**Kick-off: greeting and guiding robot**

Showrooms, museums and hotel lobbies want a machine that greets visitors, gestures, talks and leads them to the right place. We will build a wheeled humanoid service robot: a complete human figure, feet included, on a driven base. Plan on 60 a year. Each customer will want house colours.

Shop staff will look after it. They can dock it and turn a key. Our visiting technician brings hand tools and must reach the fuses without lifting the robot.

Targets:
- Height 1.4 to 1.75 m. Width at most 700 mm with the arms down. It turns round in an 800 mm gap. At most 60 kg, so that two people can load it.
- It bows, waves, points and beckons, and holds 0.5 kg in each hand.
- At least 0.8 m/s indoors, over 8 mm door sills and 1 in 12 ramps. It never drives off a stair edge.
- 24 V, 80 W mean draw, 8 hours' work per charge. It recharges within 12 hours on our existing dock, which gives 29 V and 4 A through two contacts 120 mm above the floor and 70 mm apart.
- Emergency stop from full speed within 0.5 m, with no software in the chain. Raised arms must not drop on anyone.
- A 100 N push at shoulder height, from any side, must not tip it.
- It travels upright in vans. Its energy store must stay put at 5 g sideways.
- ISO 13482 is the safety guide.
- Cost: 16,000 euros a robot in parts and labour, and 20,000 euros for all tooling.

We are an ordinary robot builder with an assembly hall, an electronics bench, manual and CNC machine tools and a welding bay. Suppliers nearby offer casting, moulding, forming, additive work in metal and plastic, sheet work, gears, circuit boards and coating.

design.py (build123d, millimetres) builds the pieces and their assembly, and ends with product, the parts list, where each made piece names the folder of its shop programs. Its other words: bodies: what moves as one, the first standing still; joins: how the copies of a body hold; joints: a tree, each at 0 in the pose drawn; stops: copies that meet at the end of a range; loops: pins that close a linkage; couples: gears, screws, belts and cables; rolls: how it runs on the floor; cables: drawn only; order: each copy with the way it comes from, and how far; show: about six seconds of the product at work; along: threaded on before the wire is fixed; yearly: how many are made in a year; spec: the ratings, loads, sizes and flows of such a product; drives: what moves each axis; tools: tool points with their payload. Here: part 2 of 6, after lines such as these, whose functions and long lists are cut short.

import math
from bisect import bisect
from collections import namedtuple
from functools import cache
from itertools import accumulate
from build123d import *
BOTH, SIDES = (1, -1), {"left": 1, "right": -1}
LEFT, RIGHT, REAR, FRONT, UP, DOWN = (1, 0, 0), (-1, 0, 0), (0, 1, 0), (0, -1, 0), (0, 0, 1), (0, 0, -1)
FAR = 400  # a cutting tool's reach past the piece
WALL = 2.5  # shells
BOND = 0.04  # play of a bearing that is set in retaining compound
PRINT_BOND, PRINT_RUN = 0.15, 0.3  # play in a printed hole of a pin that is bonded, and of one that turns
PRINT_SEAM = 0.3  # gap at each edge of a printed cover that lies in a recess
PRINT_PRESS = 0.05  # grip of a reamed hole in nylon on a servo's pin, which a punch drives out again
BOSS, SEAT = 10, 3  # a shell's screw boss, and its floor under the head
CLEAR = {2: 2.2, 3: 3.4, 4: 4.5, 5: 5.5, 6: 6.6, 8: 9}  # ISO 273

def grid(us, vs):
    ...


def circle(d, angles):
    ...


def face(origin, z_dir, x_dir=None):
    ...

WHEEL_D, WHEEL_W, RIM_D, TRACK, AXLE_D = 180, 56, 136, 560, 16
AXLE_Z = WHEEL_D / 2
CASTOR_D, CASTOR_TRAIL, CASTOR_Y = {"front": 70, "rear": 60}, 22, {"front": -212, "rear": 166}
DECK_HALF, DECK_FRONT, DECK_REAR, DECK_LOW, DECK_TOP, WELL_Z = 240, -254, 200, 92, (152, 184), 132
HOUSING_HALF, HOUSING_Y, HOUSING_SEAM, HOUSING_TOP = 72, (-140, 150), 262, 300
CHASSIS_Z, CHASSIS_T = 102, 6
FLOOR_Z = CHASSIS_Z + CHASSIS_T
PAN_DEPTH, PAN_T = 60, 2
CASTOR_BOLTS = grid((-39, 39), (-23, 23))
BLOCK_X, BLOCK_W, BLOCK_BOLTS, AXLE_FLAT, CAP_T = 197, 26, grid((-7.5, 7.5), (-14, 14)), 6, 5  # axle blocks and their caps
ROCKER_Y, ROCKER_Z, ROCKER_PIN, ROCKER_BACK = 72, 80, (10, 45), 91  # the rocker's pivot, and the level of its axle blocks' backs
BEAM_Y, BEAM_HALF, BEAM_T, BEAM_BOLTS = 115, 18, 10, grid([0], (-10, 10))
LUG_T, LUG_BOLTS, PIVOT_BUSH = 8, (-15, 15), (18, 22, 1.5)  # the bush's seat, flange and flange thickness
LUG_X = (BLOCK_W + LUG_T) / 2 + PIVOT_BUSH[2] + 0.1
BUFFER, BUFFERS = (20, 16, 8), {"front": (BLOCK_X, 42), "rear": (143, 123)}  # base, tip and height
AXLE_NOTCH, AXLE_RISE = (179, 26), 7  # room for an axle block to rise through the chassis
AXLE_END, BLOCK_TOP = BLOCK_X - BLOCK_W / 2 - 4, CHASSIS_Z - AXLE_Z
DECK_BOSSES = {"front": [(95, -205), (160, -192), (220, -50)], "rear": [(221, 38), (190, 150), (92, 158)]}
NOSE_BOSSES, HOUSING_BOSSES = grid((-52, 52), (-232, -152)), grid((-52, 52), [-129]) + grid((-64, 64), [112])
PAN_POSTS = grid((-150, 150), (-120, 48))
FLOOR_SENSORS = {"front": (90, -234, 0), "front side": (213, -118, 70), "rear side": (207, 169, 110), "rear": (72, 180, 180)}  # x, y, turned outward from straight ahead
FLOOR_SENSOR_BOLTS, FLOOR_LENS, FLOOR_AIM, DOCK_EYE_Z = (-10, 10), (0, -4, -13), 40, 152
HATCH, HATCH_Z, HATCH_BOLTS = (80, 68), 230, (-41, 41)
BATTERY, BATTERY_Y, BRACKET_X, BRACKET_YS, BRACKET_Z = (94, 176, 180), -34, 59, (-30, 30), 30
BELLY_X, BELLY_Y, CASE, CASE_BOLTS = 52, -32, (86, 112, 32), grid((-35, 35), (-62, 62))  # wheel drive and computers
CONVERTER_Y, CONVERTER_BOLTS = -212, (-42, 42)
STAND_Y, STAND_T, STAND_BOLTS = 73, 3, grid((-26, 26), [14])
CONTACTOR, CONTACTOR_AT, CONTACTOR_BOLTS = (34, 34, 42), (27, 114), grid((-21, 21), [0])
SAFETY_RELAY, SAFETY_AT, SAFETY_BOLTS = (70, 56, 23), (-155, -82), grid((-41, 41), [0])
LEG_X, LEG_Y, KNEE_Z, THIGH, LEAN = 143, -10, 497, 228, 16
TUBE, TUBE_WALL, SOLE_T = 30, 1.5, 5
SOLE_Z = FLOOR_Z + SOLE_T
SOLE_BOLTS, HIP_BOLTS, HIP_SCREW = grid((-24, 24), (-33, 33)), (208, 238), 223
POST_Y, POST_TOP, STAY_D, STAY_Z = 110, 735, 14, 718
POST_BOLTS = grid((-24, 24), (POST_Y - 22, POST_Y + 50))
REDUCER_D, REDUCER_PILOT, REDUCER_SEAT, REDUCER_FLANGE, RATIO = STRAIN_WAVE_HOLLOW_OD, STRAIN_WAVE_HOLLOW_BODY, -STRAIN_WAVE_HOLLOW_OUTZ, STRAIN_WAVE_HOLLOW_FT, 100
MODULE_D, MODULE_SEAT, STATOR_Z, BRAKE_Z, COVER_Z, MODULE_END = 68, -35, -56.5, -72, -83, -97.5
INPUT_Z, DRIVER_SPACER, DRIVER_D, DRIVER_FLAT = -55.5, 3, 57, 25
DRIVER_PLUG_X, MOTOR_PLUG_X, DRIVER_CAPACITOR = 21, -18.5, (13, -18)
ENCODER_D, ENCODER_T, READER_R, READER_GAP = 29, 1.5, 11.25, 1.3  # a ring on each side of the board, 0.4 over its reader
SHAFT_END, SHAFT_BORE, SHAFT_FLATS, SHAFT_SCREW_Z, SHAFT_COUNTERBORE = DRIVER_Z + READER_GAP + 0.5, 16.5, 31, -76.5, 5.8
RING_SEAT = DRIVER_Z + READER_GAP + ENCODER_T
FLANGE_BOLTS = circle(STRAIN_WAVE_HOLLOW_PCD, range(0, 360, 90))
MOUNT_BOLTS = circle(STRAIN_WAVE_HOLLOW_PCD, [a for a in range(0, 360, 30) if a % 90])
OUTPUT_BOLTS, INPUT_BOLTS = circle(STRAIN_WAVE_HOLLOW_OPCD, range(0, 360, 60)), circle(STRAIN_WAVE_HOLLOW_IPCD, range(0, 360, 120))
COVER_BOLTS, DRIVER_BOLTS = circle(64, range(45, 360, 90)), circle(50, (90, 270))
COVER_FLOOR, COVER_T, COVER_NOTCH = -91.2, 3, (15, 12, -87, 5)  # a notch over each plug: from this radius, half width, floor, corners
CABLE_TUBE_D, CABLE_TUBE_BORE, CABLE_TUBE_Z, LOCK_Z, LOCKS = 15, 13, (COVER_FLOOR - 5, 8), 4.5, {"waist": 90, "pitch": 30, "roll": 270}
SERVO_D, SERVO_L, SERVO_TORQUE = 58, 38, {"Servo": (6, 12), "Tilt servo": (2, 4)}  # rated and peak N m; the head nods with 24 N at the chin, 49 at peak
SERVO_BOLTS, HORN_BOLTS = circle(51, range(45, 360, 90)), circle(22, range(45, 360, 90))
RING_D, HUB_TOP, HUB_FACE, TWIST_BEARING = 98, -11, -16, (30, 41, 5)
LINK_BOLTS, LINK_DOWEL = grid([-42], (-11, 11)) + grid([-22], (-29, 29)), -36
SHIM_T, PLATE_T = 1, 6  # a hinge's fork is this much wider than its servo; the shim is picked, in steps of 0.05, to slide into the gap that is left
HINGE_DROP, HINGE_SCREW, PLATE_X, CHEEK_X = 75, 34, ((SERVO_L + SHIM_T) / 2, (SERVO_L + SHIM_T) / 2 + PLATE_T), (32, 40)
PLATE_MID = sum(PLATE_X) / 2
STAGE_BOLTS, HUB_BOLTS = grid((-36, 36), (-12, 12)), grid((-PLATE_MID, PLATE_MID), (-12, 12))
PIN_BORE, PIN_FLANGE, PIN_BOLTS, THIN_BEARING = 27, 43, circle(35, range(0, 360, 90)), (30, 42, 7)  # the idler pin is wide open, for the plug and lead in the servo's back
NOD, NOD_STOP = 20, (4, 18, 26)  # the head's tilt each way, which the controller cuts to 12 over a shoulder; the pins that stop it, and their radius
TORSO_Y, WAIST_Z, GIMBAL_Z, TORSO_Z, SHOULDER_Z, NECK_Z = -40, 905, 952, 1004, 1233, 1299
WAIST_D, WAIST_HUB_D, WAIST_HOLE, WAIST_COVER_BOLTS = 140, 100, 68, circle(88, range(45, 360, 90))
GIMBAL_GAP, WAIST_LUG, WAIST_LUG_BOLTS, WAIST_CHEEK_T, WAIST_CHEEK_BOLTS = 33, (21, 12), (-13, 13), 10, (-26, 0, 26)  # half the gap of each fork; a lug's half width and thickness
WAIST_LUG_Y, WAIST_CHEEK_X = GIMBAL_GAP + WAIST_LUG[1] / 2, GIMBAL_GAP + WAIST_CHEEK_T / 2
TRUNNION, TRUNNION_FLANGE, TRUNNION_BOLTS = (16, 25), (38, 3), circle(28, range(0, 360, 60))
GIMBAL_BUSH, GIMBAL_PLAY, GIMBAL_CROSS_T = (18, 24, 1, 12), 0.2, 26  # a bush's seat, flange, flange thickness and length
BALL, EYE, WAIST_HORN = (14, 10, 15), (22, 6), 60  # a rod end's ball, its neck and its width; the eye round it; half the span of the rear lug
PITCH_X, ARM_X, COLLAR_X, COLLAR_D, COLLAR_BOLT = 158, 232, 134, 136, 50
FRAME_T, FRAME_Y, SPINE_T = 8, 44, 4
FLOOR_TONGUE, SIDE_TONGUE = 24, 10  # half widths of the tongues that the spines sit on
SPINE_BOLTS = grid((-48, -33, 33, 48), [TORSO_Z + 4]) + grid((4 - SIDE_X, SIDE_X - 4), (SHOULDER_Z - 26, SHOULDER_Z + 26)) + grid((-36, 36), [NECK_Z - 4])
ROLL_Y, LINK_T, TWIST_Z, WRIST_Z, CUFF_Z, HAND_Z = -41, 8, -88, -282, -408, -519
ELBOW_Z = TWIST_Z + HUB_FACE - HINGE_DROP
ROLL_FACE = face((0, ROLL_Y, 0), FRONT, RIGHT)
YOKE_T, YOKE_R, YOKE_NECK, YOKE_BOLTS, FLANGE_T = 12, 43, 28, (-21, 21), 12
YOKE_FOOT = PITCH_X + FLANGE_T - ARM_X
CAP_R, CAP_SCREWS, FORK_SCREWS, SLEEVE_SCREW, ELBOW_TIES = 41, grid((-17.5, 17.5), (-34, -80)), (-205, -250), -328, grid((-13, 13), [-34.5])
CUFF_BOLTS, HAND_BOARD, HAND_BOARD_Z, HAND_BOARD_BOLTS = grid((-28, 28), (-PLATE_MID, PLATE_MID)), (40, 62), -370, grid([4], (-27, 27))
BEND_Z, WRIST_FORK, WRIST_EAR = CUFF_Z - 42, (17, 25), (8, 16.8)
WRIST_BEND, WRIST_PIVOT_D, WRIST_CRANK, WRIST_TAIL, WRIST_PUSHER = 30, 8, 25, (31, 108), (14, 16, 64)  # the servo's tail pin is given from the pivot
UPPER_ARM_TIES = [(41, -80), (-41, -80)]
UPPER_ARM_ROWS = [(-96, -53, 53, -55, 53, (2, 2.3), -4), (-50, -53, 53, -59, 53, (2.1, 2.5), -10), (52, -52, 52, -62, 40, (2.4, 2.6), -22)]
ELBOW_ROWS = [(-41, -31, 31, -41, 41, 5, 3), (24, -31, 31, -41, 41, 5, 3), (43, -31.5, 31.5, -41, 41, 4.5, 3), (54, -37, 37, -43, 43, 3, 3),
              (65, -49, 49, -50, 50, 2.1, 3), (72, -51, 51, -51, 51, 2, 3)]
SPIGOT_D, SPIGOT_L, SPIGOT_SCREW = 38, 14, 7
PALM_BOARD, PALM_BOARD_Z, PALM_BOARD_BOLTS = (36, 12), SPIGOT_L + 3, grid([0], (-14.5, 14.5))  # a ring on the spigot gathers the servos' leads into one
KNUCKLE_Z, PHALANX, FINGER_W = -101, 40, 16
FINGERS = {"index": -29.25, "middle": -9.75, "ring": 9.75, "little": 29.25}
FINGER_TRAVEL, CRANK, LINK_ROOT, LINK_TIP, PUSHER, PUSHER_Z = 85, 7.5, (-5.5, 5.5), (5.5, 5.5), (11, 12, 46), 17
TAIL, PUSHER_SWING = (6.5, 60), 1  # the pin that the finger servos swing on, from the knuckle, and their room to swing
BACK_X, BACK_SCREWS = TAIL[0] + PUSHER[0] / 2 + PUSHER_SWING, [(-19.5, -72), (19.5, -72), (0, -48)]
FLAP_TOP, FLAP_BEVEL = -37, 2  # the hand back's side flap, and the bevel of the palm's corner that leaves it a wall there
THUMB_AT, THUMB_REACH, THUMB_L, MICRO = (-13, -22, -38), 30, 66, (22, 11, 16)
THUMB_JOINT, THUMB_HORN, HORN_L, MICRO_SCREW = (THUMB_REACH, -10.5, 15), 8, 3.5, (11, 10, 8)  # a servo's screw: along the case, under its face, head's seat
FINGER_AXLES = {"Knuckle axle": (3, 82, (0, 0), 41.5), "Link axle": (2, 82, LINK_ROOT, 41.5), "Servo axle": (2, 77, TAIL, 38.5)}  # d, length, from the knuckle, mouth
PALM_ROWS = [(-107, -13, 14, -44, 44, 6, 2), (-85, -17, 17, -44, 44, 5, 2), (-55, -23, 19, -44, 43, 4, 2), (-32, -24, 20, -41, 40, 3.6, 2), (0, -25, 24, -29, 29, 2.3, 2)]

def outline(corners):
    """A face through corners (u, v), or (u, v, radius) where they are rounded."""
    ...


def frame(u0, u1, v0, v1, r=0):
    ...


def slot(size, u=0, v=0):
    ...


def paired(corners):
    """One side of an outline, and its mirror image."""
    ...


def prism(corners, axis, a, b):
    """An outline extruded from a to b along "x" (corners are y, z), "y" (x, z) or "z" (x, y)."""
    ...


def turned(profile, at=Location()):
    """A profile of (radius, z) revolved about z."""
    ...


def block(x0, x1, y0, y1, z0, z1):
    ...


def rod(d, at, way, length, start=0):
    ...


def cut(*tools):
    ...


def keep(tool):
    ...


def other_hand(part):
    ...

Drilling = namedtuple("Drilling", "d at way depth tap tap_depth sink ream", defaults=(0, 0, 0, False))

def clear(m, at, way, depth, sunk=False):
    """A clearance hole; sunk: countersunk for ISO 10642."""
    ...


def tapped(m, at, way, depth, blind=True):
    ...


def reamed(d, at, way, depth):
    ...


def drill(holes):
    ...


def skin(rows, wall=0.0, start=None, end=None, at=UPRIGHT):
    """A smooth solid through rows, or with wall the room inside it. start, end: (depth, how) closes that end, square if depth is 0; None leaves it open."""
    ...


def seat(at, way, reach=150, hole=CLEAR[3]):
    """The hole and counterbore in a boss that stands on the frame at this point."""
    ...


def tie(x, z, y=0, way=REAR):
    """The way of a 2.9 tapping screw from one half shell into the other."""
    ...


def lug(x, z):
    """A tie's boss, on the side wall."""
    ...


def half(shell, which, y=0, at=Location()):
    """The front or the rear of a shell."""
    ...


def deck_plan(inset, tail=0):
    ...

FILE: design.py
def make_centre_housing():
    def hood(inset):
        with BuildPart() as h:
            add(prism(frame(inset - HOUSING_HALF, HOUSING_HALF - inset, HOUSING_Y[0] + inset, HOUSING_Y[1] - inset, 24 - inset), "z", FLOOR_Z, HOUSING_TOP - inset))
            fillet(h.faces().sort_by(Axis.Z)[-1].edges(), 20 - inset)
        return h.part

    with BuildPart() as p:
        add(hood(0))
        cut(hood(WALL).cut(*[block(x - math.copysign(5, x), math.copysign(HOUSING_HALF, x), y - 5, y + 5, FLOOR_Z, FLOOR_Z + 14) for x, y in HOUSING_BOSSES]))
        cut(*[rod(2.3, (x, y, FLOOR_Z), UP, 11) for x, y in HOUSING_BOSSES], block(-45, 45, -FAR, FAR, FLOOR_Z, WELL_Z - 5))  # cable ways
        cut(block(-FAR, FAR, -FAR, HOUSING_Y[1] - 26, HOUSING_SEAM - 0.8, HOUSING_SEAM + 0.8) - hood(1))
        add([rod(BOSS, (0, HOUSING_Y[1], HATCH_Z + z), FRONT, 7) for z in HATCH_BOLTS])
        cut(hatch_outline(0, -5, 1), *[rod(4, (0, HOUSING_Y[1], HATCH_Z + z), FRONT, 7) for z in HATCH_BOLTS])
    return p.part


def hatch_outline(margin, y0, y1):
    w, h = HATCH[0] / 2 + margin, HATCH[1] / 2 + margin
    return prism(frame(-w, w, HATCH_Z - h, HATCH_Z + h, 6), "y", HOUSING_Y[1] + y0, HOUSING_Y[1] + y1)


def make_service_hatch():
    """It lets a hand reach the fuses and the battery's plug"""
    w, h = HATCH[0] / 2 + 6, HATCH_BOLTS[1] + 7
    with BuildPart() as p:
        add(prism(frame(-w, w, HATCH_Z - h, HATCH_Z + h, 10), "y", HOUSING_Y[1], HOUSING_Y[1] + WALL))
        add(hatch_outline(-0.3, -2, 0) - hatch_outline(-2.5, -2, 0))
        drill([clear(3, (0, HOUSING_Y[1], HATCH_Z + z), REAR, WALL) for z in HATCH_BOLTS])
    return p.part


def pan_body(inset, top=CHASSIS_Z - 0.5):
    """The belly, with a bay for each castor and 8 degrees of draft."""
    def plan(z):
        k = inset + (CHASSIS_Z - z) * math.tan(math.radians(8))
        return Pos(0, 0, z) * outline(paired([(72 + k, -116 + k, 30 + k), (72 + k, -222 + k, 28 - k), (229 - k, -222 + k, 104 - k),
                                              (229 - k, 170 - k, 70 - k), (72 + k, 170 - k, 28 - k), (72 + k, 66 - k, 30 + k)]))

    with BuildPart() as p:
        loft([plan(CHASSIS_Z - PAN_DEPTH - PAN_T + inset), plan(top)], ruled=True)
        fillet(p.faces().sort_by(Axis.Z)[0].edges(), 10 - inset)
    return p.part


PAN_LOW = CHASSIS_Z - PAN_DEPTH - PAN_T
FLOOR_SENSOR_PLACES = [Pos(s * x, y, CHASSIS_Z) * Rot(0, 0, s * turn) for s in BOTH for x, y, turn in FLOOR_SENSORS.values()]
FLOOR_BEAM = Pos(*FLOOR_LENS) * Rot(90 + FLOOR_AIM, 0, 0)
BELLY_PAN_HOLES = [*[clear(4, (x, y, PAN_LOW), UP, 4) for x, y in PAN_POSTS], *[Drilling(40, (s * 230, 0, AXLE_Z - 2), (-s, 0, 0), 12) for s in BOTH],
                   *[Drilling(50, (s * 70, BEAM_Y, ROCKER_Z + BEAM_T), (s, 0, 0), 12) for s in BOTH],
                   *[Drilling(14, (s * 230, *[round(v) for v in (at * FLOOR_BEAM * Pos(0, 0, 12)).position][1:]), (-s, 0, 0), 10) for s, at in zip(BOTH, FLOOR_SENSOR_PLACES[1::4])]]


def make_belly_pan():
    """The holes for the axles and the rocker's beam are open to the rim: the pan drops with the wheels on. Two floor sensors look out through its sides."""
    with BuildPart() as p:
        add(pan_body(0))
        cut(pan_body(PAN_T, CHASSIS_Z + 1))
        drill(BELLY_PAN_HOLES)
    return p.part


# ---------------------------------------------------------------- arm shells

def make_shoulder_cover():
    """The black drum over the roll module."""
    axis = face((0, 0, 0), REAR, RIGHT)
    with BuildPart() as p:
        add(turned([(0, 65), (48, 65, 20), (48, -26), (45.5, -26), (45.5, -5), (YOKE_R + 0.1, -4), (YOKE_R + 0.1, 5), (45.5, 7), (45.5, 63, 17.5), (0, 63)], axis))
        cut(block(-FAR, -20, -30, 16, -YOKE_NECK - 2.5, YOKE_NECK + 2.5))
        drill([clear(3, (0, 0, s * 48), (0, 0, -s), 6, sunk=True) for s in BOTH])
    return p.part


@cache
def upper_arm_shell():
    form, mounts = dict(end=(52, "cap")), [(x, ROLL_Y - LINK_T, z) for x, z in CAP_SCREWS]
    with BuildPart() as p:
        add(skin(UPPER_ARM_ROWS, **form))
        cut(skin(UPPER_ARM_ROWS, WALL, **form).cut(*[rod(9, m, FRONT, 30) for m in mounts], *[lug(*t) for t in UPPER_ARM_TIES]))
        cut(prism([(-28, 80), (-28, -40, 6), (80, -40), (80, 80)], "x", -80, 80), rod(99, (0, -27.5, 0), REAR, 110))
        cut(*[seat(m, FRONT) for m in mounts], *[tie(*t) for t in UPPER_ARM_TIES])
    return p.part


def make_upper_arm_front():
    return half(upper_arm_shell(), "front")


def make_upper_arm_rear():
    return half(upper_arm_shell(), "rear")


@cache
def elbow_shell():
    """About the elbow axis."""
    form, mounts = dict(start=(41, "barrel")), [((x, s * 18, HINGE_SCREW), (0, s, 0)) for x, s in grid((-PLATE_MID, PLATE_MID), BOTH)]
    with BuildPart() as p:
        add(skin(ELBOW_ROWS, **form))
        cut(skin(ELBOW_ROWS, WALL, **form).cut(*[rod(9, *m, 40) for m in mounts], *[block(x - 5, x + 5, -6, 11, -50, z + 4.5) for x, z in ELBOW_TIES]))
        cut(rod(45, (0, 0, 0), LEFT, 40, -40), *[tie(*t, way=FRONT) for t in ELBOW_TIES], *[seat(*m) for m in mounts])
    return p.part


def make_elbow_front():
    return half(elbow_shell(), "front")


def make_elbow_rear():
    return half(elbow_shell(), "rear")


def make_fork_sleeve():
    low, mounts = WRIST_Z - 8, [((s * CHEEK_X[1], 0, FORK_SCREWS[1]), (s, 0, 0)) for s in BOTH]

    def form(k):
        return turned([(0, low - k), (52.5 - k, low - k), (52.5 - k, ELBOW_Z - 36, 60), (45 - k, ELBOW_Z + k), (0, ELBOW_Z + k)], Rot(0, 0, 90))

    with BuildPart() as p:
        add(form(0))
        cut(form(WALL).cut(*[rod(BOSS, *m, 30) for m in mounts]))
        cut(prism(frame(-33, 33, ELBOW_Z - 47, 0, 8), "y", -80, 80), rod(2 * CAP_R + 0.6, (0, 0, ELBOW_Z), LEFT, 80, -80), *[seat(*m) for m in mounts],
            *[rod(3.5, (0, y, WRIST_Z + 10), LEFT, 60, -60) for y in (-20, 20)], *[rod(4, (s * 23, 0, WRIST_Z + 27), FRONT, 60) for s in BOTH])
    return p.part


def make_elbow_cap():
    axis, mount = face((0, 0, ELBOW_Z), LEFT, REAR), ((CHEEK_X[1], 0, FORK_SCREWS[0]), LEFT)
    with BuildPart() as p:
        add(turned([(0, 33), (CAP_R, 33), (CAP_R, 51, 14), (18, 57, 60), (0, 57)], axis))
        cut(turned([(0, 32), (CAP_R - WALL, 32), (CAP_R - WALL, 41), (36, 47.5), (30, 51.3), (16, 54.5), (0, 54.5)], axis).cut(rod(BOSS, *mount, 30)))
        cut(block(0, 45, -21, 21, ELBOW_Z - 50, ELBOW_Z - 30), seat(*mount), *[rod(3.5, (43, s * 25, ELBOW_Z - 19), LEFT, 20) for s in BOTH])
    return p.part


def make_forearm_sleeve():
    top, low, mounts = WRIST_Z + HUB_FACE - 3, CUFF_Z - 3, [((0, s * PLATE_X[1], SLEEVE_SCREW), (0, s, 0)) for s in BOTH]
    with BuildPart() as p:
        add(turned([(0, low), (49.2, low), (50, low + 0.8), (52, top - 0.8), (51.2, top), (0, top)]))
        cut(turned([(0, low), (47.5, low), (49.5, top), (0, top)]).cut(
            *[rod(BOSS, *m, 40) for m in mounts], *[block(s * 44.5, s * 60, -40, 40, low, top - 36) for s in BOTH]))
        cut(*[prism([(s * 47, low), (s * 47, top - 44), (s * 55, top - 38), (s * 55, low)], "y", -40, 40) for s in BOTH], *[seat(*m) for m in mounts],
            *[prism([(s * 49.1, low), (s * 50.6, SLEEVE_SCREW), (s * 55, SLEEVE_SCREW), (s * 55, low)], "x", -0.8, 0.8) for s in BOTH])
        cut(*[prism(frame(-4.5, 4.5, SLEEVE_SCREW - 4.5, SLEEVE_SCREW + 4.5, 1), "y", s * 50.3, s * 55) for s in BOTH],
            *[rod(3.5, (0, 0, top - 9), (s, 1, 0), 60, -60) for s in BOTH])
    return p.part


def make_wrist_cuff():
    """The fork of the wrist, with a channel inside the forearm that the wrist servo hangs in."""
    top, (tail_x, tail_z), gap = CUFF_Z, WRIST_TAIL, WRIST_PUSHER[1] / 2 + 0.2
    with BuildPart() as p:
        add(turned([(10, top), (44, top), (44, top - 3.5), (48, top - 3.5), (48, top - 34), (45.5, top - 34), (45.5, top - 6), (10, top - 6)], Rot(0, 0, 45)))
        cut(prism([(-60, top - 15), (24, top - 15, 5), (30, top - 36), (-60, top - 36)], "y", -60, 60))
        add([prism(paired([(13, BEND_Z - 13, 12), (18, top - 5)]), "y", s * WRIST_FORK[0], s * WRIST_FORK[1]) for s in BOTH])
        add([rod(20, (0, 0, BEND_Z), way, WRIST_FORK[1] + 1.5, 20) for way in (FRONT, REAR)])
        add(prism([(22, top), (42.5, top), (42.5, BEND_Z + tail_z + 7), (24, BEND_Z + tail_z + 7, 6)], "y", -12, 12) - block(0, 39.5, -gap, gap, top, 0))
        cut(prism(frame(17, 34, -5, 5, 3), "z", top - 7, top + 1), rod(WRIST_PIVOT_D + 0.2, (0, 0, BEND_Z), REAR, 30, -30))
        drill([*[clear(3, (x, y, top), DOWN, 6) for x, y in CUFF_BOLTS], Drilling(3 + PRINT_BOND, (tail_x, -12, BEND_Z + tail_z), REAR, 24)])
    return p.part


def make_wrist_link():
    """The hand's socket, with two ears that turn in the fork and a crank for the wrist servo."""
    top, bore, (inner, outer) = BEND_Z - 16, SPIGOT_D / 2 + 0.15, WRIST_EAR
    with BuildPart() as p:
        add(turned([(0, top), (22.5, top, 2), (22.5, HAND_Z + 42), (29, HAND_Z + 36), (29, HAND_Z + 1), (28, HAND_Z), (bore + 0.8, HAND_Z), (bore, HAND_Z + 0.8),
                    (bore, top - 6), (0, top - 6)], Rot(0, 0, 45)))
        add([prism(paired([(12, top - 3), (12, BEND_Z + 12, 11.5)]), "y", s * inner, s * outer) for s in BOTH])
        add([prism([(10, top - 3), (19, top - 3), (WRIST_CRANK + 5.5, BEND_Z - 4, 4), (WRIST_CRANK + 5.5, BEND_Z + 5.5, 5), (10, BEND_Z + 5.5)], "y", s * 3.2, s * (inner + 0.5)) for s in BOTH])
        cut(prism(frame(-13, 9, -7.5, 7.5, 5), "z", top - 7, top + 1), rod(CLEAR[4], (0, 0, BEND_Z), REAR, 20, -20),
            prism(shifted(circle(8.3, range(0, 360, 60)), 0, BEND_Z), "y", -inner - 3.2, inner + 3.2))  # pockets of two ISO 4032 M4 nuts
        cut(*[seat((way[0] * SPIGOT_D / 2, way[1] * SPIGOT_D / 2, HAND_Z + SPIGOT_SCREW), way, 12) for way in (LEFT, RIGHT, FRONT, REAR)],
            *[rod(CLEAR[3], (0, 0, HAND_Z + SPIGOT_SCREW), way, 23, -23) for way in (LEFT, REAR)])
        cut(rod(3 + PRINT_BOND, (WRIST_CRANK, 0, BEND_Z), REAR, 12, -12))
    return p.part


# ---------------------------------------------------------------- hand

def servo_screw_seat(at, way):
    return turned([(0, -3), (1.1, -3), (1.1, 0), (2.2, 0), (2.2, 8), (0, 8)], face(at, way))


@cache
def palm_body():
    seat_z, (tx, ty, tz) = KNUCKLE_Z + PUSHER_Z, THUMB_AT
    with BuildPart() as p:
        add(skin(PALM_ROWS))
        add(turned([(0, 0), (SPIGOT_D / 2, 0), (SPIGOT_D / 2, SPIGOT_L - 1), (SPIGOT_D / 2 - 1, SPIGOT_L), (0, SPIGOT_L)], Rot(0, 0, 45)))
        add([rod(5.5, (x, y, 0), UP, PALM_BOARD_Z) for x, y in PALM_BOARD_BOLTS])
        cut(*[rod(1.7, (x, y, PALM_BOARD_Z), DOWN, 6.5) for x, y in PALM_BOARD_BOLTS])
        cut(*[block(-40, 40, y - FINGER_W / 2 - 0.3, y + FINGER_W / 2 + 0.3, -FAR, seat_z - 3) for y in FINGERS.values()],
            *[block(TAIL[0] - PUSHER[0] / 2 - PUSHER_SWING, BACK_X, y - PUSHER[1] / 2 - PRINT_RUN, y + PUSHER[1] / 2 + PRINT_RUN, seat_z - 0.5, seat_z + PUSHER[2] + 0.5)
              for y in FINGERS.values()],
            *[block(TAIL[0] - 3.3, BACK_X, y - 2.5, y + 2.5, seat_z - 4, -28) for y in FINGERS.values()],
            prism(paired([(32, -35), (32, -28), (18, -12)]), "x", 1, BACK_X), rod(18, (2, 0, SPIGOT_L), DOWN, 42),
            block(-40, -1.5, -60, -4, tz, -5), rod(6.2, THUMB_AT, UP, 50),
            block(tx - MICRO[1] / 2, tx + MICRO[1] / 2 + 0.2, ty - 5.6, ty + MICRO[0] - 5.4, tz - MICRO[2], tz + 1),
            block(tx - 2, 2, -7, 1, tz - 12, -24))
        for d, length, (x, z), mouth in FINGER_AXLES.values():  # each ends at a shoulder, with a hole to push the axle out by
            cut(rod(d + 0.2, (x, mouth, KNUCKLE_Z + z), FRONT, length + 0.2), rod(1.2, (x, mouth, KNUCKLE_Z + z), FRONT, 100))
        cut(servo_screw_seat((tx - MICRO_SCREW[2], ty + MICRO_SCREW[0], tz - MICRO_SCREW[1]), RIGHT),
            *[rod(2.3, (0, 0, SPIGOT_SCREW), way, 20, 8) for way in (LEFT, RIGHT, FRONT, REAR)],
            *[turned([(0, -8), (0.85, -8), (0.85, -0.3), (1.25, -0.3), (1.25, 2), (2.4, 2), (2.4, 20), (0, 20)], face((BACK_X, y, z), LEFT)) for y, z in BACK_SCREWS])
    return p.part


def hand_back_zone(play=0):
    """It wraps round the little finger's edge, and shuts the three axles in. The hand back's edges stand off the palm's by the play."""
    low, edge, side, bevel = KNUCKLE_Z + PUSHER_Z - 3 + play, play - 10, FINGER_AXLES["Servo axle"][3], FLAP_BEVEL - play
    flap = prism([(edge, side), (BACK_X - 2 * bevel, side), (BACK_X, side - bevel), (BACK_X, 60), (edge, 60)], "z", low, FLAP_TOP - play)
    return block(BACK_X, 40, -60, 60, low, -8 - play) + flap + block(edge, 40, FINGER_AXLES["Link axle"][3], 60, -FAR, low)


@cache
def make_left_palm():
    with BuildPart() as p:
        add(palm_body())
        cut(hand_back_zone())
    return p.part


@cache
def make_left_hand_back():
    with BuildPart() as p:
        add(palm_body())
        keep(hand_back_zone(PRINT_SEAM))
        cut(prism(frame(-17, 17, -42, -21, 3), "x", 18.6, 30))  # a sunk panel
    return p.part


def crank_pin(curl):
    return (Rot(0, curl - FINGER_TRAVEL / 2, 0) * Pos(CRANK, 0, 0)).position


FINGER_PIN_HOLE = reamed(2 - PRINT_PRESS, tuple(crank_pin(0) + (0, -FINGER_W / 2, 0)), REAR, FINGER_W)

def make_finger_root():
    """The first segment, hanging straight from its knuckle; the servo's rod is pinned to its crank."""
    with BuildPart() as p:
        add(prism([(-3.5, 3, 3), (3.5, 9.5, 2), (10, 9.5, 3.5), (10, -2, 10), (8.3, -12, 10), (8.3, -PHALANX - 7, 7), (-7, -PHALANX - 7, 7), (-7.5, -16, 5), (-3.5, -10.5, 3)],
                  "y", -FINGER_W / 2, FINGER_W / 2))
        fillet([e for f in p.faces().filter_by(Axis.Y) for e in f.edges()], 1.8)
        cut(block(-20, 20, -2.3, 2.3, -60, 20).cut(block(6.3, 20, -3, 3, -60, -12), block(-20, -4.5, -3, 3, -60, -20)), block(-20, 20, -4.8, 4.8, -60, 11.5 - PHALANX))
        cut(*[rod(d, at, REAR, 10, -10) for d, at in ((3 + PRINT_RUN, (0, 0, 0)), (2 + PRINT_BOND, (0, 0, -PHALANX)))])
        drill([FINGER_PIN_HOLE])
    return p.part


def finger_tip(length):
    rows = [(-length, -8, 4, -6.5, 6.5, 2.4, 0.5), (-length / 2, -7.5, 6.5, -7.5, 7.5, 2.7, 0.5), (-8.8, -7, 7.5, -8, 8, 3.2, 0.5)]
    with BuildPart() as p:
        add(skin(rows, start=(7, "dome")))
        add(prism([(-5, -10), (-5, 4, 4), (4.5, 8.5, 2), (8.5, 8.5, 3), (8.5, 3, 2), (5.5, -3), (5.5, -10)], "y", -4.5, 4.5))
        cut(block(-20, 20, -1, 1, -1.8, 20), rod(2 + PRINT_RUN, (0, 0, 0), REAR, 10, -10), rod(2 + PRINT_BOND, (LINK_TIP[0], 0, LINK_TIP[1]), REAR, 10, -10))
    return p.part


def make_finger_tip():
    return finger_tip(44)


def make_little_finger_tip():
    return finger_tip(33)


def horn_pocket(at=Location()):
    a = (THUMB_HORN + PRINT_RUN) / 2
    return at * block(-a, a, -a, a, 0, HORN_L)


@cache
def make_left_thumb_base():
    """It stands on the swing servo's square horn and reaches out along x."""
    u, w, z = THUMB_JOINT
    with BuildPart() as p:
        add(prism([(0, z - 10), (u + 10, z - 10, 10), (u + 10, z + 10, 10), (0, z + 10)], "y", w, -w))
        fillet([e for f in p.faces().filter_by(Axis.Y) for e in f.edges() if e.center().X > 1], 2)
        add(turned([(0, 0.5), (10.2, 0.5), (10.2, z + 11, 3), (0, z + 11)]))
        cut(horn_pocket(), seat((0, 0, HORN_L), UP))
        cut(block(u + 5.6, u + 5.4 - MICRO[0], w, w + MICRO[2], z - MICRO[1] / 2 - 0.2, z + MICRO[1] / 2), rod(5, (0, -2.5, z), LEFT, 20, -20),
            servo_screw_seat((u - MICRO_SCREW[0], w + MICRO_SCREW[1], z + MICRO_SCREW[2]), UP))
    return p.part


@cache
def make_left_thumb():
    """Along x from its joint; its cheek sits on the bend servo's square horn."""
    w = THUMB_JOINT[1]
    with BuildPart() as p:
        add(skin([(11.5, -17, 10, -10.5, 10.5, 3.2, 0.5), (32, -13, 10.5, -10.5, 11, 2.5, 0.5), (THUMB_L, -8.5, 8.5, -12, 3, 2.3, -4)], end=(9, "dome"), at=Plane.XY))
        add(prism([(-9, -9, 7.5), (13, -8), (13, 8), (-9, 9, 7.5)], "y", w - 6, w - 0.5))
        cut(horn_pocket(face((0, w, 0), FRONT, LEFT)), rod(CLEAR[3], (0, 0, 0), FRONT, 20), rod(6.4, (0, w - HORN_L - 1.7, 0), FRONT, 5))
    return p.part


def make_right_palm():
    return other_hand(make_left_palm())


def make_right_hand_back():
    return other_hand(make_left_hand_back())


def make_right_thumb_base():
    return other_hand(make_left_thumb_base())


def make_right_thumb():
    return other_hand(make_left_thumb())


# ---------------------------------------------------------------- turned pieces: profiles of (radius, z)

def chamfered(profile, c=0.4):
    """The profile with a lead-in at each outside corner."""
    points = [Vector(*p) for p in profile]
    sense, out = sum(a.cross(b).Z for a, b in zip(points, points[1:] + points[:1])), []
    for k, p in enumerate(points):
        a, b = (points[k - 1] - p).normalized(), (points[(k + 1) % len(points)] - p).normalized()
        out += [p + a * c, p + b * c] if b.cross(a).Z * sense > 0 else [p]
    return [(round(p.X, 3), round(p.Y, 3)) for p in out]


def lathe_piece(profile, holes=()):
    with BuildPart() as p:
        revolve(Plane.XZ * outline(profile), Axis.Z)
        if holes:
            drill(holes)
    return p.part


def tube_lock(axis, outside, at=Location()):
    """The hole of the set screw by which a link turns its module's cable tube, and with it the output encoder's ring."""
    centre, mouth, start = [(at * Rot(0, 0, LOCKS[axis]) * Pos(r, 0, LOCK_Z)).position for r in (0, outside, CABLE_TUBE_D)]
    inward = tuple((centre - mouth).normalized())
    return [clear(3, tuple(mouth), inward, outside - CABLE_TUBE_D), tapped(3, tuple(start), inward, 8, blind=False)]


TUBE_SEAT, SHAFT_RELIEF = CABLE_TUBE_D / 2 + 0.03, (13, 1.5)  # the reducer's shaft end stands 1 proud
OUTPUT_SPIGOT = (14.48, 0.9)  # it centres a link in the 29 recess of the reducer's output
OUTPUT_PILOT = [(TUBE_SEAT, SHAFT_RELIEF[1]), SHAFT_RELIEF, (SHAFT_RELIEF[0], -OUTPUT_SPIGOT[1]), (OUTPUT_SPIGOT[0], -OUTPUT_SPIGOT[1]), (OUTPUT_SPIGOT[0], 0)]

MOTOR_HOUSING_PROFILE = chamfered([(REDUCER_PILOT / 2 + 0.01, REDUCER_SEAT), (REDUCER_D / 2, REDUCER_SEAT), (REDUCER_D / 2, MODULE_SEAT), (MODULE_D / 2 - 0.03, MODULE_SEAT),
                                   (MODULE_D / 2 - 0.03, BRAKE_Z), (30.03, BRAKE_Z), (30.03, STATOR_Z), (29, STATOR_Z), (29, -49.5), (REDUCER_PILOT / 2 + 0.01, -49.5)], 0.3)
MOTOR_HOUSING_HOLES = [*[tapped(3, (x, y, REDUCER_SEAT), DOWN, 7) for x, y in FLANGE_BOLTS], *[clear(3, (x, y, REDUCER_SEAT), DOWN, 15) for x, y in MOUNT_BOLTS],
                       *[tapped(2, (x, y, BRAKE_Z), UP, 8.5) for x, y in COVER_BOLTS]]


def make_motor_housing():
    return lathe_piece(MOTOR_HOUSING_PROFILE, MOTOR_HOUSING_HOLES)


ROTOR_SHAFT_PROFILE = chamfered([(SHAFT_BORE / 2, INPUT_Z), (16.01, INPUT_Z), (16.01, INPUT_Z + 3), (18.5, INPUT_Z + 3), (18.5, STATOR_Z), (16.48, STATOR_Z), (16.48, SHAFT_END),
                                 ((ENCODER_D + BOND) / 2, SHAFT_END), ((ENCODER_D + BOND) / 2, RING_SEAT), (SHAFT_BORE / 2, RING_SEAT)], 0.3)
ROTOR_SHAFT_HOLES = [clear(3, (x, y, INPUT_Z), DOWN, INPUT_Z - SHAFT_SCREW_Z) for x, y in INPUT_BOLTS]


def make_rotor_shaft():
    """The brake's disc floats on two flats; the screw heads lie sunk under the encoder ring."""
    with BuildPart() as p:
        add(lathe_piece(ROTOR_SHAFT_PROFILE, ROTOR_SHAFT_HOLES))
        cut(*[rod(SHAFT_COUNTERBORE, (x, y, SHAFT_SCREW_Z), DOWN, 10) for x, y in INPUT_BOLTS], *[block(-20, 20, s * SHAFT_FLATS / 2, s * 20, SHAFT_END, BRAKE_Z) for s in BOTH])
    return p.part


# Seat of a 6802 bearing
MODULE_COVER_PROFILE = chamfered([(29.5, COVER_Z), (MODULE_D / 2 - 0.1, COVER_Z), (MODULE_D / 2 - 0.1, COVER_FLOOR - COVER_T), (13.5, COVER_FLOOR - COVER_T), (13.5, MODULE_END),
                                  (11, MODULE_END), (11, COVER_FLOOR - 5), (12 + BOND / 2, COVER_FLOOR - 5), (12 + BOND / 2, COVER_FLOOR), (29.5, COVER_FLOOR)], 0.3)
MODULE_COVER_HOLES = [*[clear(2, (x, y, COVER_Z), DOWN, COVER_Z - COVER_FLOOR + COVER_T) for x, y in COVER_BOLTS],
                      Drilling(9, (DRIVER_CAPACITOR[0], -DRIVER_CAPACITOR[1], COVER_FLOOR - COVER_T), UP, COVER_T)]


def make_module_cover():
    inner, wide, floor, corner = COVER_NOTCH
    with BuildPart() as p:
        add(lathe_piece(MODULE_COVER_PROFILE, MODULE_COVER_HOLES))
        cut(*[prism(frame(s * inner, s * 50, -wide, wide, corner), "z", MODULE_END, floor) for s in BOTH])
    return p.part


SHOULDER_FLANGE_PROFILE = chamfered([*OUTPUT_PILOT, (38, 0), (38, 8), (31, 8), (31, FLANGE_T), (TUBE_SEAT, FLANGE_T)], 0.3)
SHOULDER_FLANGE_HOLES = [*[clear(3, (x, y, FLANGE_T), DOWN, FLANGE_T) for x, y in OUTPUT_BOLTS], *[clear(5, (0, y, 0), UP, FLANGE_T, sunk=True) for y in YOKE_BOLTS],
                         *tube_lock("pitch", 38)]


def make_shoulder_flange():
    return lathe_piece(SHOULDER_FLANGE_PROFILE, SHOULDER_FLANGE_HOLES)


WAIST_HUB_PROFILE = chamfered([*OUTPUT_PILOT, (WAIST_HUB_D / 2, 0), (WAIST_HUB_D / 2, LINK_T), (TUBE_SEAT, LINK_T)], 0.3)
WAIST_LUG_SCREWS = grid(WAIST_LUG_BOLTS, (-WAIST_LUG_Y, WAIST_LUG_Y))
WAIST_HUB_HOLES = [*[clear(3, (x, y, 0), UP, LINK_T) for x, y in OUTPUT_BOLTS], *[clear(5, (x, y, 0), UP, LINK_T, sunk=True) for x, y in WAIST_LUG_SCREWS],
                   *[tapped(3, (x, y, LINK_T), DOWN, LINK_T, blind=False) for x, y in WAIST_COVER_BOLTS], *tube_lock("waist", WAIST_HUB_D / 2)]


def make_waist_hub():
    return lathe_piece(WAIST_HUB_PROFILE, WAIST_HUB_HOLES)


TRUNNION_R = TRUNNION[0] / 2 - 0.025  # the hard anodising takes up half of this play
TRUNNION_PROFILE = chamfered([(5, TRUNNION_FLANGE[1]), (TRUNNION_FLANGE[0] / 2, TRUNNION_FLANGE[1]), (TRUNNION_FLANGE[0] / 2, 0), (TRUNNION_R, 0), (TRUNNION_R, -TRUNNION[1]),
                              (5, -TRUNNION[1])], 0.6)
TRUNNION_HOLES = [clear(3, (x, y, TRUNNION_FLANGE[1]), DOWN, TRUNNION_FLANGE[1]) for x, y in TRUNNION_BOLTS]


def make_trunnion():
    return lathe_piece(TRUNNION_PROFILE, TRUNNION_HOLES)


# Seats of a 30 x 41 x 5 crossed roller bearing
TWIST_HOUSING_PROFILE = chamfered([((TWIST_BEARING[1] + BOND) / 2, 0), (RING_D / 2, 0), (RING_D / 2, -5), (31, -5), (31, -10), (18.7, -10),
                                   (18.7, -TWIST_BEARING[2]), ((TWIST_BEARING[1] + BOND) / 2, -TWIST_BEARING[2])])
TWIST_HOUSING_HOLES = [*[clear(3, (x, y, -10), UP, 10, sunk=True) for x, y in SERVO_BOLTS], *[clear(4, (x, y, 0), DOWN, 5) for x, y in STAGE_BOLTS + LINK_BOLTS],
                       reamed(3.04, (LINK_DOWEL, 0, 0), DOWN, 5)]


def make_twist_housing():
    return lathe_piece(TWIST_HOUSING_PROFILE, TWIST_HOUSING_HOLES)


HORN_PILOT = [(5, 1.5), (7.97, 1.5), (7.97, 0)]
TWIST_HUB_PROFILE = chamfered([*HORN_PILOT, (14.99, 0), (14.99, -TWIST_BEARING[2]), (16.9, -TWIST_BEARING[2]), (16.9, HUB_TOP), (RING_D / 2, HUB_TOP), (RING_D / 2, HUB_FACE),
                               (15, HUB_FACE), (15, HUB_TOP), (5, HUB_TOP)])
TWIST_HUB_HOLES = [*[clear(3, (x, y, 0), DOWN, -HUB_TOP) for x, y in HORN_BOLTS], *[clear(3, (x, y, HUB_TOP), DOWN, 5, sunk=True) for x, y in HUB_BOLTS]]


def make_twist_hub():
    return lathe_piece(TWIST_HUB_PROFILE, TWIST_HUB_HOLES)


HINGE_GAP = PLATE_X[0] - CHEEK_X[0]
HINGE_SPACER_PROFILE = chamfered([*HORN_PILOT, (16, 0), (16, HINGE_GAP), (5, HINGE_GAP)])
HINGE_SPACER_HOLES = [clear(3, (x, y, HINGE_GAP), UP, -HINGE_GAP) for x, y in HORN_BOLTS]


def make_hinge_spacer():
    return lathe_piece(HINGE_SPACER_PROFILE, HINGE_SPACER_HOLES)


PIN_END, PIN_SHOULDER, PIN_R = HINGE_GAP - SHIM_T, -THIN_BEARING[2], (THIN_BEARING[0] - BOND) / 2  # from the servo's back
HINGE_PIN_PROFILE = chamfered([(PIN_BORE / 2, -0.5), (PIN_R, -0.5), (PIN_R, PIN_SHOULDER), (16.9, PIN_SHOULDER), (16.9, PIN_SHOULDER - 0.5), (PIN_FLANGE / 2, PIN_SHOULDER - 0.5),
                               (PIN_FLANGE / 2, PIN_END), (PIN_BORE / 2, PIN_END)], 0.3)
HINGE_PIN_HOLES = [tapped(3, (x, y, PIN_END), UP, PIN_SHOULDER - PIN_END, blind=False) for x, y in PIN_BOLTS]


def make_hinge_pin():
    return lathe_piece(HINGE_PIN_PROFILE, HINGE_PIN_HOLES)


# ---------------------------------------------------------------- plates, milled or cut by laser

Plate = namedtuple("Plate", "axis span corners windows bores holes lead_in", defaults=((), (), (), 0))  # bores: (d, u, v); lead_in: a chamfer round both faces


def plate_piece(plate):
    with BuildPart() as p:
        add(prism(plate.corners, plate.axis, *plate.span))
        for corners in [*plate.windows, *[slot((d, d), u, v) for d, u, v in plate.bores]]:
            cut(prism(corners, plate.axis, *plate.span))
        if plate.lead_in:
            chamfer(p.faces().filter_by(getattr(Axis, plate.axis.upper())).edges(), plate.lead_in)
        if plate.holes:
            drill(plate.holes)
    return p.part


YOKE_CORNER = -YOKE_R * math.tan(math.radians(22.5))
YOKE_WAIST = YOKE_CORNER + YOKE_NECK - YOKE_R
SHOULDER_YOKE = Plate(
    "y", (-YOKE_T / 2, YOKE_T / 2),
    [(YOKE_FOOT, -YOKE_NECK), (YOKE_WAIST, -YOKE_NECK, 7), (YOKE_CORNER, -YOKE_R, YOKE_R), (YOKE_R, -YOKE_R, YOKE_R), (YOKE_R, YOKE_R, YOKE_R),
     (YOKE_CORNER, YOKE_R, YOKE_R), (YOKE_WAIST, YOKE_NECK, 7), (YOKE_FOOT, YOKE_NECK), (YOKE_FOOT, 8), (-43, 8, 7), (-43, -8, 7), (YOKE_FOOT, -8)],
    bores=[(MODULE_D, 0, 0)],
    holes=[*[tapped(3, (x, -YOKE_T / 2, z), REAR, YOKE_T, blind=False) for x, z in MOUNT_BOLTS], *[tapped(5, (YOKE_FOOT, 0, z), LEFT, 15) for z in YOKE_BOLTS],
           *[tapped(3, (0, 0, s * YOKE_R), (0, 0, -s), 10, blind=False) for s in BOTH]])


def make_shoulder_yoke():
    return plate_piece(SHOULDER_YOKE)


# The foot is a saddle round the twist servo, with four screws and a dowel
LINK_FOOT, LINK_HALF, LINK_SADDLE = (27, -70), 21.5, SERVO_D / 2 + 0.1  # how far the foot stands out, and its upper edge
LINK_HORN = (35.5, -33)  # half the foot's width, and where its front corners are cut back to
ARM_LINK = Plate(
    "y", (ROLL_Y - LINK_T, ROLL_Y + LINK_FOOT[0]),
    paired([(LINK_HORN[0], TWIST_Z, 1), (LINK_HORN[0], LINK_FOOT[1], 3), (LINK_HALF, LINK_FOOT[1], 9), (LINK_HALF, -20, 20), (27, -6, 27), (27, 27, 27)]), bores=[(2 * TUBE_SEAT, 0, 0)],
    holes=[*[clear(3, (x, ROLL_Y - LINK_T, z), REAR, LINK_T) for x, z in OUTPUT_BOLTS],
           *[tapped(3, (x, ROLL_Y - LINK_T, z), REAR, LINK_T, blind=z < LINK_FOOT[1]) for x, z in CAP_SCREWS],
           *[tapped(4, (x, y, TWIST_Z), UP, 13) for y, x in LINK_BOLTS], reamed(2.98, (0, LINK_DOWEL, TWIST_Z), UP, LINK_FOOT[1] - TWIST_Z), *tube_lock("roll", 27, ROLL_FACE)])


def make_arm_link():
    front = ROLL_Y - LINK_T
    with BuildPart() as p:
        add(plate_piece(ARM_LINK))
        cut(block(-40, 40, ROLL_Y, 0, LINK_FOOT[1], 40) - rod(2 * OUTPUT_SPIGOT[0], (0, ROLL_Y, 0), REAR, OUTPUT_SPIGOT[1]))
        cut(rod(2 * SHAFT_RELIEF[0], (0, ROLL_Y, 0), FRONT, SHAFT_RELIEF[1], -2), rod(2 * LINK_SADDLE, (0, 0, TWIST_Z), UP, 20))
        cut(*[prism([(s * LINK_HALF, front), (s * LINK_HORN[0], LINK_HORN[1]), (s * LINK_HORN[0], front)], "z", TWIST_Z, LINK_FOOT[1] + 10) for s in BOTH])
    return p.part


HINGE_PLATE = Plate(
    "x", PLATE_X, paired([(31, -31, 31), (31, 12.9, 31), (18, 25.9, 9), (18, HINGE_DROP, 1)]), bores=[(THIN_BEARING[1] + BOND, 0, 0)], lead_in=0.5,
    holes=[*[clear(3, (PLATE_X[1], y, z), RIGHT, PLATE_T, sunk=True) for y, z in SERVO_BOLTS], *[tapped(3, (x, y, HINGE_DROP), DOWN, 9) for x, y in HUB_BOLTS[2:]],
           *[tapped(3, (PLATE_MID, s * 18, HINGE_SCREW), (0, -s, 0), 7) for s in BOTH], reamed(NOD_STOP[0] - 0.02, (PLATE_X[1], 0, -NOD_STOP[2]), RIGHT, PLATE_T)])
HINGE_SHIM = Plate("x", (-PLATE_X[0], SHIM_T - PLATE_X[0]), paired([(31, -31, 31), (31, 29, 29)]), bores=[(THIN_BEARING[1] + 1, 0, 0)],
                   holes=[clear(3, (-PLATE_X[0], y, z), LEFT, SHIM_T) for y, z in SERVO_BOLTS])


def make_hinge_plate():
    return plate_piece(HINGE_PLATE)


def make_hinge_shim():
    return plate_piece(HINGE_SHIM)


# The rocker: two axle blocks and a beam carry both drive wheels and the rear castor on one pivot, so that all four wheels bear on the floor by weight alone.
# It follows a 10 sill, and the foot of a 1 in 12 ramp, which asks 7.9. The cap presses on the axle's flat.
SWING_AT, SWING_RISE = (ROCKER_Y, ROCKER_Z - AXLE_Z), CHASSIS_Z - ROCKER_Z
BLOCK_SOLE, BLOCK_BACK, BLOCK_BELLY, BLOCK_TAIL = 0.2 - AXLE_FLAT, ROCKER_BACK - AXLE_Z, SWING_AT[1] - 12, BEAM_Y + BEAM_HALF
AXLE_BLOCK = Plate(
    "x", (-BLOCK_W / 2, BLOCK_W / 2),
    [(-21, BLOCK_TOP, 1), (-21, BLOCK_SOLE, 1), (27.5, BLOCK_SOLE, 8.5), (36, BLOCK_BELLY, 4), (BLOCK_TAIL, BLOCK_BELLY, 2), (BLOCK_TAIL, SWING_AT[1], 1),
     (ROCKER_Y + 18, SWING_AT[1], 8.5), (ROCKER_Y + 12, BLOCK_BACK, 3), (27, BLOCK_BACK, 8.5), (21, BLOCK_TOP, 1)], bores=[(AXLE_D + 0.05, 0, 0)],
    holes=[*[tapped(5, (x, y, BLOCK_TOP), DOWN, BLOCK_TOP - BLOCK_SOLE, blind=False) for x, y in BLOCK_BOLTS], reamed(ROCKER_PIN[0] - 0.02, (BLOCK_W / 2, *SWING_AT), RIGHT, BLOCK_W),
           *[tapped(6, (x, BEAM_Y + y, SWING_AT[1]), DOWN, SWING_AT[1] - BLOCK_BELLY, blind=False) for x, y in BEAM_BOLTS]])
AXLE_CAP = Plate("z", (-AXLE_FLAT - CAP_T, -AXLE_FLAT), frame(-BLOCK_W / 2, BLOCK_W / 2, -21, 21, 3), holes=[clear(5, (x, y, -AXLE_FLAT), DOWN, CAP_T) for x, y in BLOCK_BOLTS])
PIVOT_LUG = Plate("x", (-LUG_T / 2, LUG_T / 2), paired([(11, -14, 10), (20, 1, 4), (20, SWING_RISE)]),
                  holes=[reamed(PIVOT_BUSH[0], (LUG_T / 2, 0, 0), RIGHT, LUG_T), *[tapped(4, (0, y, SWING_RISE), DOWN, 8) for y in LUG_BOLTS]])


def rocker_swing(end, top):
    """How far the rocker turns until its face at this level meets a buffer's tip."""
    lever, rise = abs(BUFFERS[end][1] - ROCKER_Y) + BUFFER[1] / 2, SWING_RISE - BUFFER[2]
    return round(math.degrees(math.acos((top - ROCKER_Z) / math.hypot(lever, rise)) - math.atan2(lever, rise)), 2)


def make_axle_block():
    return plate_piece(AXLE_BLOCK)


def make_axle_cap():
    return plate_piece(AXLE_CAP)


def make_pivot_lug():
    return plate_piece(PIVOT_LUG)


def shifted(spots, x, y):
    return [(x + u, y + v) for u, v in spots]


def both_sides(spots, x=0, y=0):
    return [(s * (x + u), y + v) for s in BOTH for u, v in spots]


def chassis_taps(m, spots):
    return [tapped(m, (x, y, FLOOR_Z), DOWN, CHASSIS_T, blind=False) for x, y in spots]


COVER_SCREWS = both_sides(DECK_BOSSES["front"] + DECK_BOSSES["rear"]) + NOSE_BOSSES + HOUSING_BOSSES
LUG_SCREWS = both_sides(grid((-LUG_X, LUG_X), LUG_BOLTS), BLOCK_X, SWING_AT[0])
FLOOR_SENSOR_SCREWS = [tuple((at * Pos(x, 0, 0)).position)[:2] for at in FLOOR_SENSOR_PLACES for x in FLOOR_SENSOR_BOLTS]
CHASSIS_NOSE, CHASSIS_TAIL = deck_plan(10, tail=6)[:2]
SIDE_WINDOWS = [[(76, -128, 16), (198, -128, 12), (214, -144, 12), (205, -185, 12), (66, -185, 12)], frame(62, 86, -222, -197, 8),  # cable ways and lightening
                [(106, -199, 8), (204, -199, 4), (158, -230, 80), (106, -230, 8)], frame(122, 188, -112, -62, 12),
                [(42, 40, 12), (102, 40, 12), (102, 148, 8), (74, 148, 8), (74, 70, 8), (42, 70, 12)], frame(180, 216, 100, 142, 8)]
MIDDLE_WINDOWS = [frame(-32, 32, -176, -114, 12), frame(-40, 40, -84, 20, 12), frame(-30, 30, 40, 66, 8), frame(-52, 52, 138, 182, 12)]  # lightening
CHASSIS = Plate(
    "z", (CHASSIS_Z, FLOOR_Z),
    paired([CHASSIS_NOSE, (CHASSIS_NOSE[0], -AXLE_NOTCH[1], 2), (AXLE_NOTCH[0], -AXLE_NOTCH[1], 4), (*AXLE_NOTCH, 4), (CHASSIS_NOSE[0], AXLE_NOTCH[1], 2), CHASSIS_TAIL]),
    windows=[*[[(s * x, y, r) for x, y, r in window] for s in BOTH for window in SIDE_WINDOWS], *MIDDLE_WINDOWS],
    bores=[*[(20, s * LEG_X, LEG_Y) for s in BOTH], *[(9, s * x, y) for s in BOTH for x, y, _ in FLOOR_SENSORS.values()]],
    holes=[*chassis_taps(6, shifted(CASTOR_BOLTS, 0, CASTOR_Y["front"]) + both_sides(POST_BOLTS, LEG_X, LEG_Y)), *chassis_taps(5, both_sides(BUFFERS.values())),
           *chassis_taps(4, PAN_POSTS + both_sides(CASE_BOLTS, BELLY_X, BELLY_Y) + both_sides(grid([BRACKET_X], BRACKET_YS), 0, BATTERY_Y) + grid(CONVERTER_BOLTS, [CONVERTER_Y])),
           *chassis_taps(4, shifted(STAND_BOLTS, 0, STAND_Y) + shifted(SAFETY_BOLTS, *SAFETY_AT)),
           *chassis_taps(3, both_sides(CONTACTOR_BOLTS, *CONTACTOR_AT) + FLOOR_SENSOR_SCREWS),
           *[clear(4, (x, y, FLOOR_Z), DOWN, CHASSIS_T, sunk=True) for x, y in LUG_SCREWS],
           *[clear(m, (x, y, FLOOR_Z), DOWN, CHASSIS_T) for m, spots in ((8, both_sides(SOLE_BOLTS, LEG_X, LEG_Y)), (3, COVER_SCREWS)) for x, y in spots]])


def make_chassis():
    return plate_piece(CHASSIS)


BEAM_END, BEAM_TOP = BLOCK_X + BLOCK_W / 2, ROCKER_Z + BEAM_T
ROCKER_BEAM = Plate(
    "z", (ROCKER_Z, BEAM_TOP), paired([(BEAM_END, BEAM_Y - BEAM_HALF, 2), (BEAM_END, BLOCK_TAIL, 2), (48, BLOCK_TAIL, 16), (48, CASTOR_Y["rear"] + 30, 6)]),
    windows=[frame(-24, 24, CASTOR_Y["rear"] - 20, CASTOR_Y["rear"] + 18, 10)], bores=[(10, x, y) for x, y in HOUSING_BOSSES if y > 0],  # a driver reaches the centre housing's screws
    holes=[*[clear(6, (x, y, BEAM_TOP), DOWN, BEAM_T) for x, y in both_sides(BEAM_BOLTS, BLOCK_X, BEAM_Y)],
           *[tapped(6, (x, y, BEAM_TOP), DOWN, BEAM_T, blind=False) for x, y in shifted(CASTOR_BOLTS, 0, CASTOR_Y["rear"])]])


def make_rocker_beam():
    return plate_piece(ROCKER_BEAM)


SOLE_PLATE = Plate("z", (FLOOR_Z, SOLE_Z), frame(-39, 39, -45, 45, 10), bores=[(20, 0, 0)], holes=[clear(8, (x, y, SOLE_Z), DOWN, SOLE_T) for x, y in SOLE_BOLTS])
POST_PLATE = Plate("z", (FLOOR_Z, SOLE_Z), frame(-33, 33, POST_Y - 32, POST_Y + 72, 8), holes=[clear(6, (x, y, SOLE_Z), DOWN, SOLE_T) for x, y in POST_BOLTS])
POST_GUSSET = Plate("x", (-1, 1), [(POST_Y + TUBE / 2, SOLE_Z), (POST_Y + 66, SOLE_Z), (POST_Y + 66, 205, 20), (POST_Y + TUBE / 2 + 3, 320, 2), (POST_Y + TUBE / 2, 320)])


def make_sole_plate():
    return plate_piece(SOLE_PLATE)


def make_post_plate():
    return plate_piece(POST_PLATE)


def make_post_gusset():
    return plate_piece(POST_GUSSET)


# The waist's gimbal, about its centre: a cross leans between two lugs on the hub, and the torso's two cheeks bow on the cross
LUG_FOOT, CHEEK_TOP, GIMBAL_CROSS_HALF = WAIST_Z + LINK_T - GIMBAL_Z, TORSO_Z - GIMBAL_Z, GIMBAL_GAP - GIMBAL_PLAY - GIMBAL_BUSH[2]


def waist_lug(side, holes=()):
    half, thick = WAIST_LUG
    return Plate("y", (-thick / 2, thick / 2), paired([(half, LUG_FOOT, 1), *side]), bores=[(TRUNNION[0], 0, 0)], lead_in=0.5,
                 holes=[*[tapped(3, (x, -thick / 2, z), REAR, thick, blind=False) for x, z in TRUNNION_BOLTS], *[tapped(5, (x, 0, LUG_FOOT), UP, 14) for x in WAIST_LUG_BOLTS], *holes])


FRONT_WAIST_LUG = waist_lug([(WAIST_LUG[0],) * 3])
REAR_WAIST_LUG = waist_lug([(WAIST_LUG[0], -18, 9), (WAIST_HORN, -7, 1), (WAIST_HORN, 7, 1), (6, WAIST_LUG[0], 20)], [tapped(6, (s * WAIST_HORN, 0, 0), (-s, 0, 0), 17) for s in BOTH])
WAIST_CROSS = Plate("z", (-GIMBAL_CROSS_T / 2, GIMBAL_CROSS_T / 2), paired([(13, -GIMBAL_CROSS_HALF, 2), (GIMBAL_CROSS_HALF, -13, 2), (GIMBAL_CROSS_HALF, 13, 2), (13, GIMBAL_CROSS_HALF, 2)]),
                    bores=[(24, 0, 0)], lead_in=0.5, holes=[reamed(GIMBAL_BUSH[0], tuple(Vector(way) * -GIMBAL_CROSS_HALF), way, 2 * GIMBAL_CROSS_HALF) for way in (LEFT, REAR)])
WAIST_CHEEK = Plate(
    "x", (-WAIST_CHEEK_T / 2, WAIST_CHEEK_T / 2), [(-8, -19, 18), (14.5, -19, 18), (34, CHEEK_TOP, 1), (-60, CHEEK_TOP, 3), (-60, 34, 10)], bores=[(TRUNNION[0], 0, 0)], lead_in=0.5,
    holes=[*[tapped(3, (WAIST_CHEEK_T / 2, y, z), RIGHT, WAIST_CHEEK_T, blind=False) for y, z in TRUNNION_BOLTS], *[tapped(5, (0, y, CHEEK_TOP), DOWN, 14) for y in WAIST_CHEEK_BOLTS]])


def make_front_waist_lug():
    return plate_piece(FRONT_WAIST_LUG)


def make_rear_waist_lug():
    return plate_piece(REAR_WAIST_LUG)


def make_waist_cross():
    return plate_piece(WAIST_CROSS)


def make_waist_cheek():
    return plate_piece(WAIST_CHEEK)


def spine_taps(z):
    return [tapped(3, (x, s * FRAME_Y, z), (0, -s, 0), 8) for x, level in SPINE_BOLTS if level == z for s in BOTH]


WAIST_CHEEK_SCREWS = grid((-WAIST_CHEEK_X, WAIST_CHEEK_X), WAIST_CHEEK_BOLTS)

TORSO_FLOOR = Plate("z", (TORSO_Z, TORSO_Z + FRAME_T),
                    paired([(FLOOR_TONGUE, -FRAME_Y - SPINE_T), (FLOOR_TONGUE, -FRAME_Y), (54, -FRAME_Y, 3), (54, -32, 3), (45, -26, 6), (45, 26, 6), (54, 32, 3), (54, FRAME_Y, 3),
                            (FLOOR_TONGUE, FRAME_Y), (FLOOR_TONGUE, FRAME_Y + SPINE_T)]), windows=[frame(-24, 24, -28, 28, 12)],
                    holes=[*[clear(5, (x, y, TORSO_Z), UP, FRAME_T) for x, y in WAIST_CHEEK_SCREWS], *spine_taps(TORSO_Z + 4)])
NECK_PLATE = Plate("z", (NECK_Z - FRAME_T, NECK_Z), frame(-44, 44, -FRAME_Y, FRAME_Y, 3), bores=[(SERVO_D + 8, 0, 0)],
                   holes=[*[tapped(4, (x, y, NECK_Z), DOWN, FRAME_T, blind=False) for x, y in STAGE_BOLTS], *spine_taps(NECK_Z - 4)])
SHOULDER_PLATE = Plate(
    "z", (MODULE_SEAT - FRAME_T, MODULE_SEAT),
    paired([(8, -57, 6), (FRAME_Y, -33, 3), (FRAME_Y, -SIDE_TONGUE), (FRAME_Y + SPINE_T, -SIDE_TONGUE), (FRAME_Y + SPINE_T, SIDE_TONGUE), (FRAME_Y, SIDE_TONGUE),
            (FRAME_Y, 33, 3), (8, 57, 6)]), bores=[(MODULE_D + 0.3, 0, 0)],
    holes=[*[tapped(3, (x, y, MODULE_SEAT), DOWN, FRAME_T, blind=False) for x, y in MOUNT_BOLTS + grid([0], (-COLLAR_BOLT, COLLAR_BOLT))],
           *[tapped(3, (s * FRAME_Y, z - SHOULDER_Z, x - PITCH_X), (-s, 0, 0), 8) for x, z in SPINE_BOLTS if x > 100 for s in BOTH]])


def make_torso_floor():
    return plate_piece(TORSO_FLOOR)


def make_neck_plate():
    return plate_piece(NECK_PLATE)


def make_shoulder_plate():
    return plate_piece(SHOULDER_PLATE)
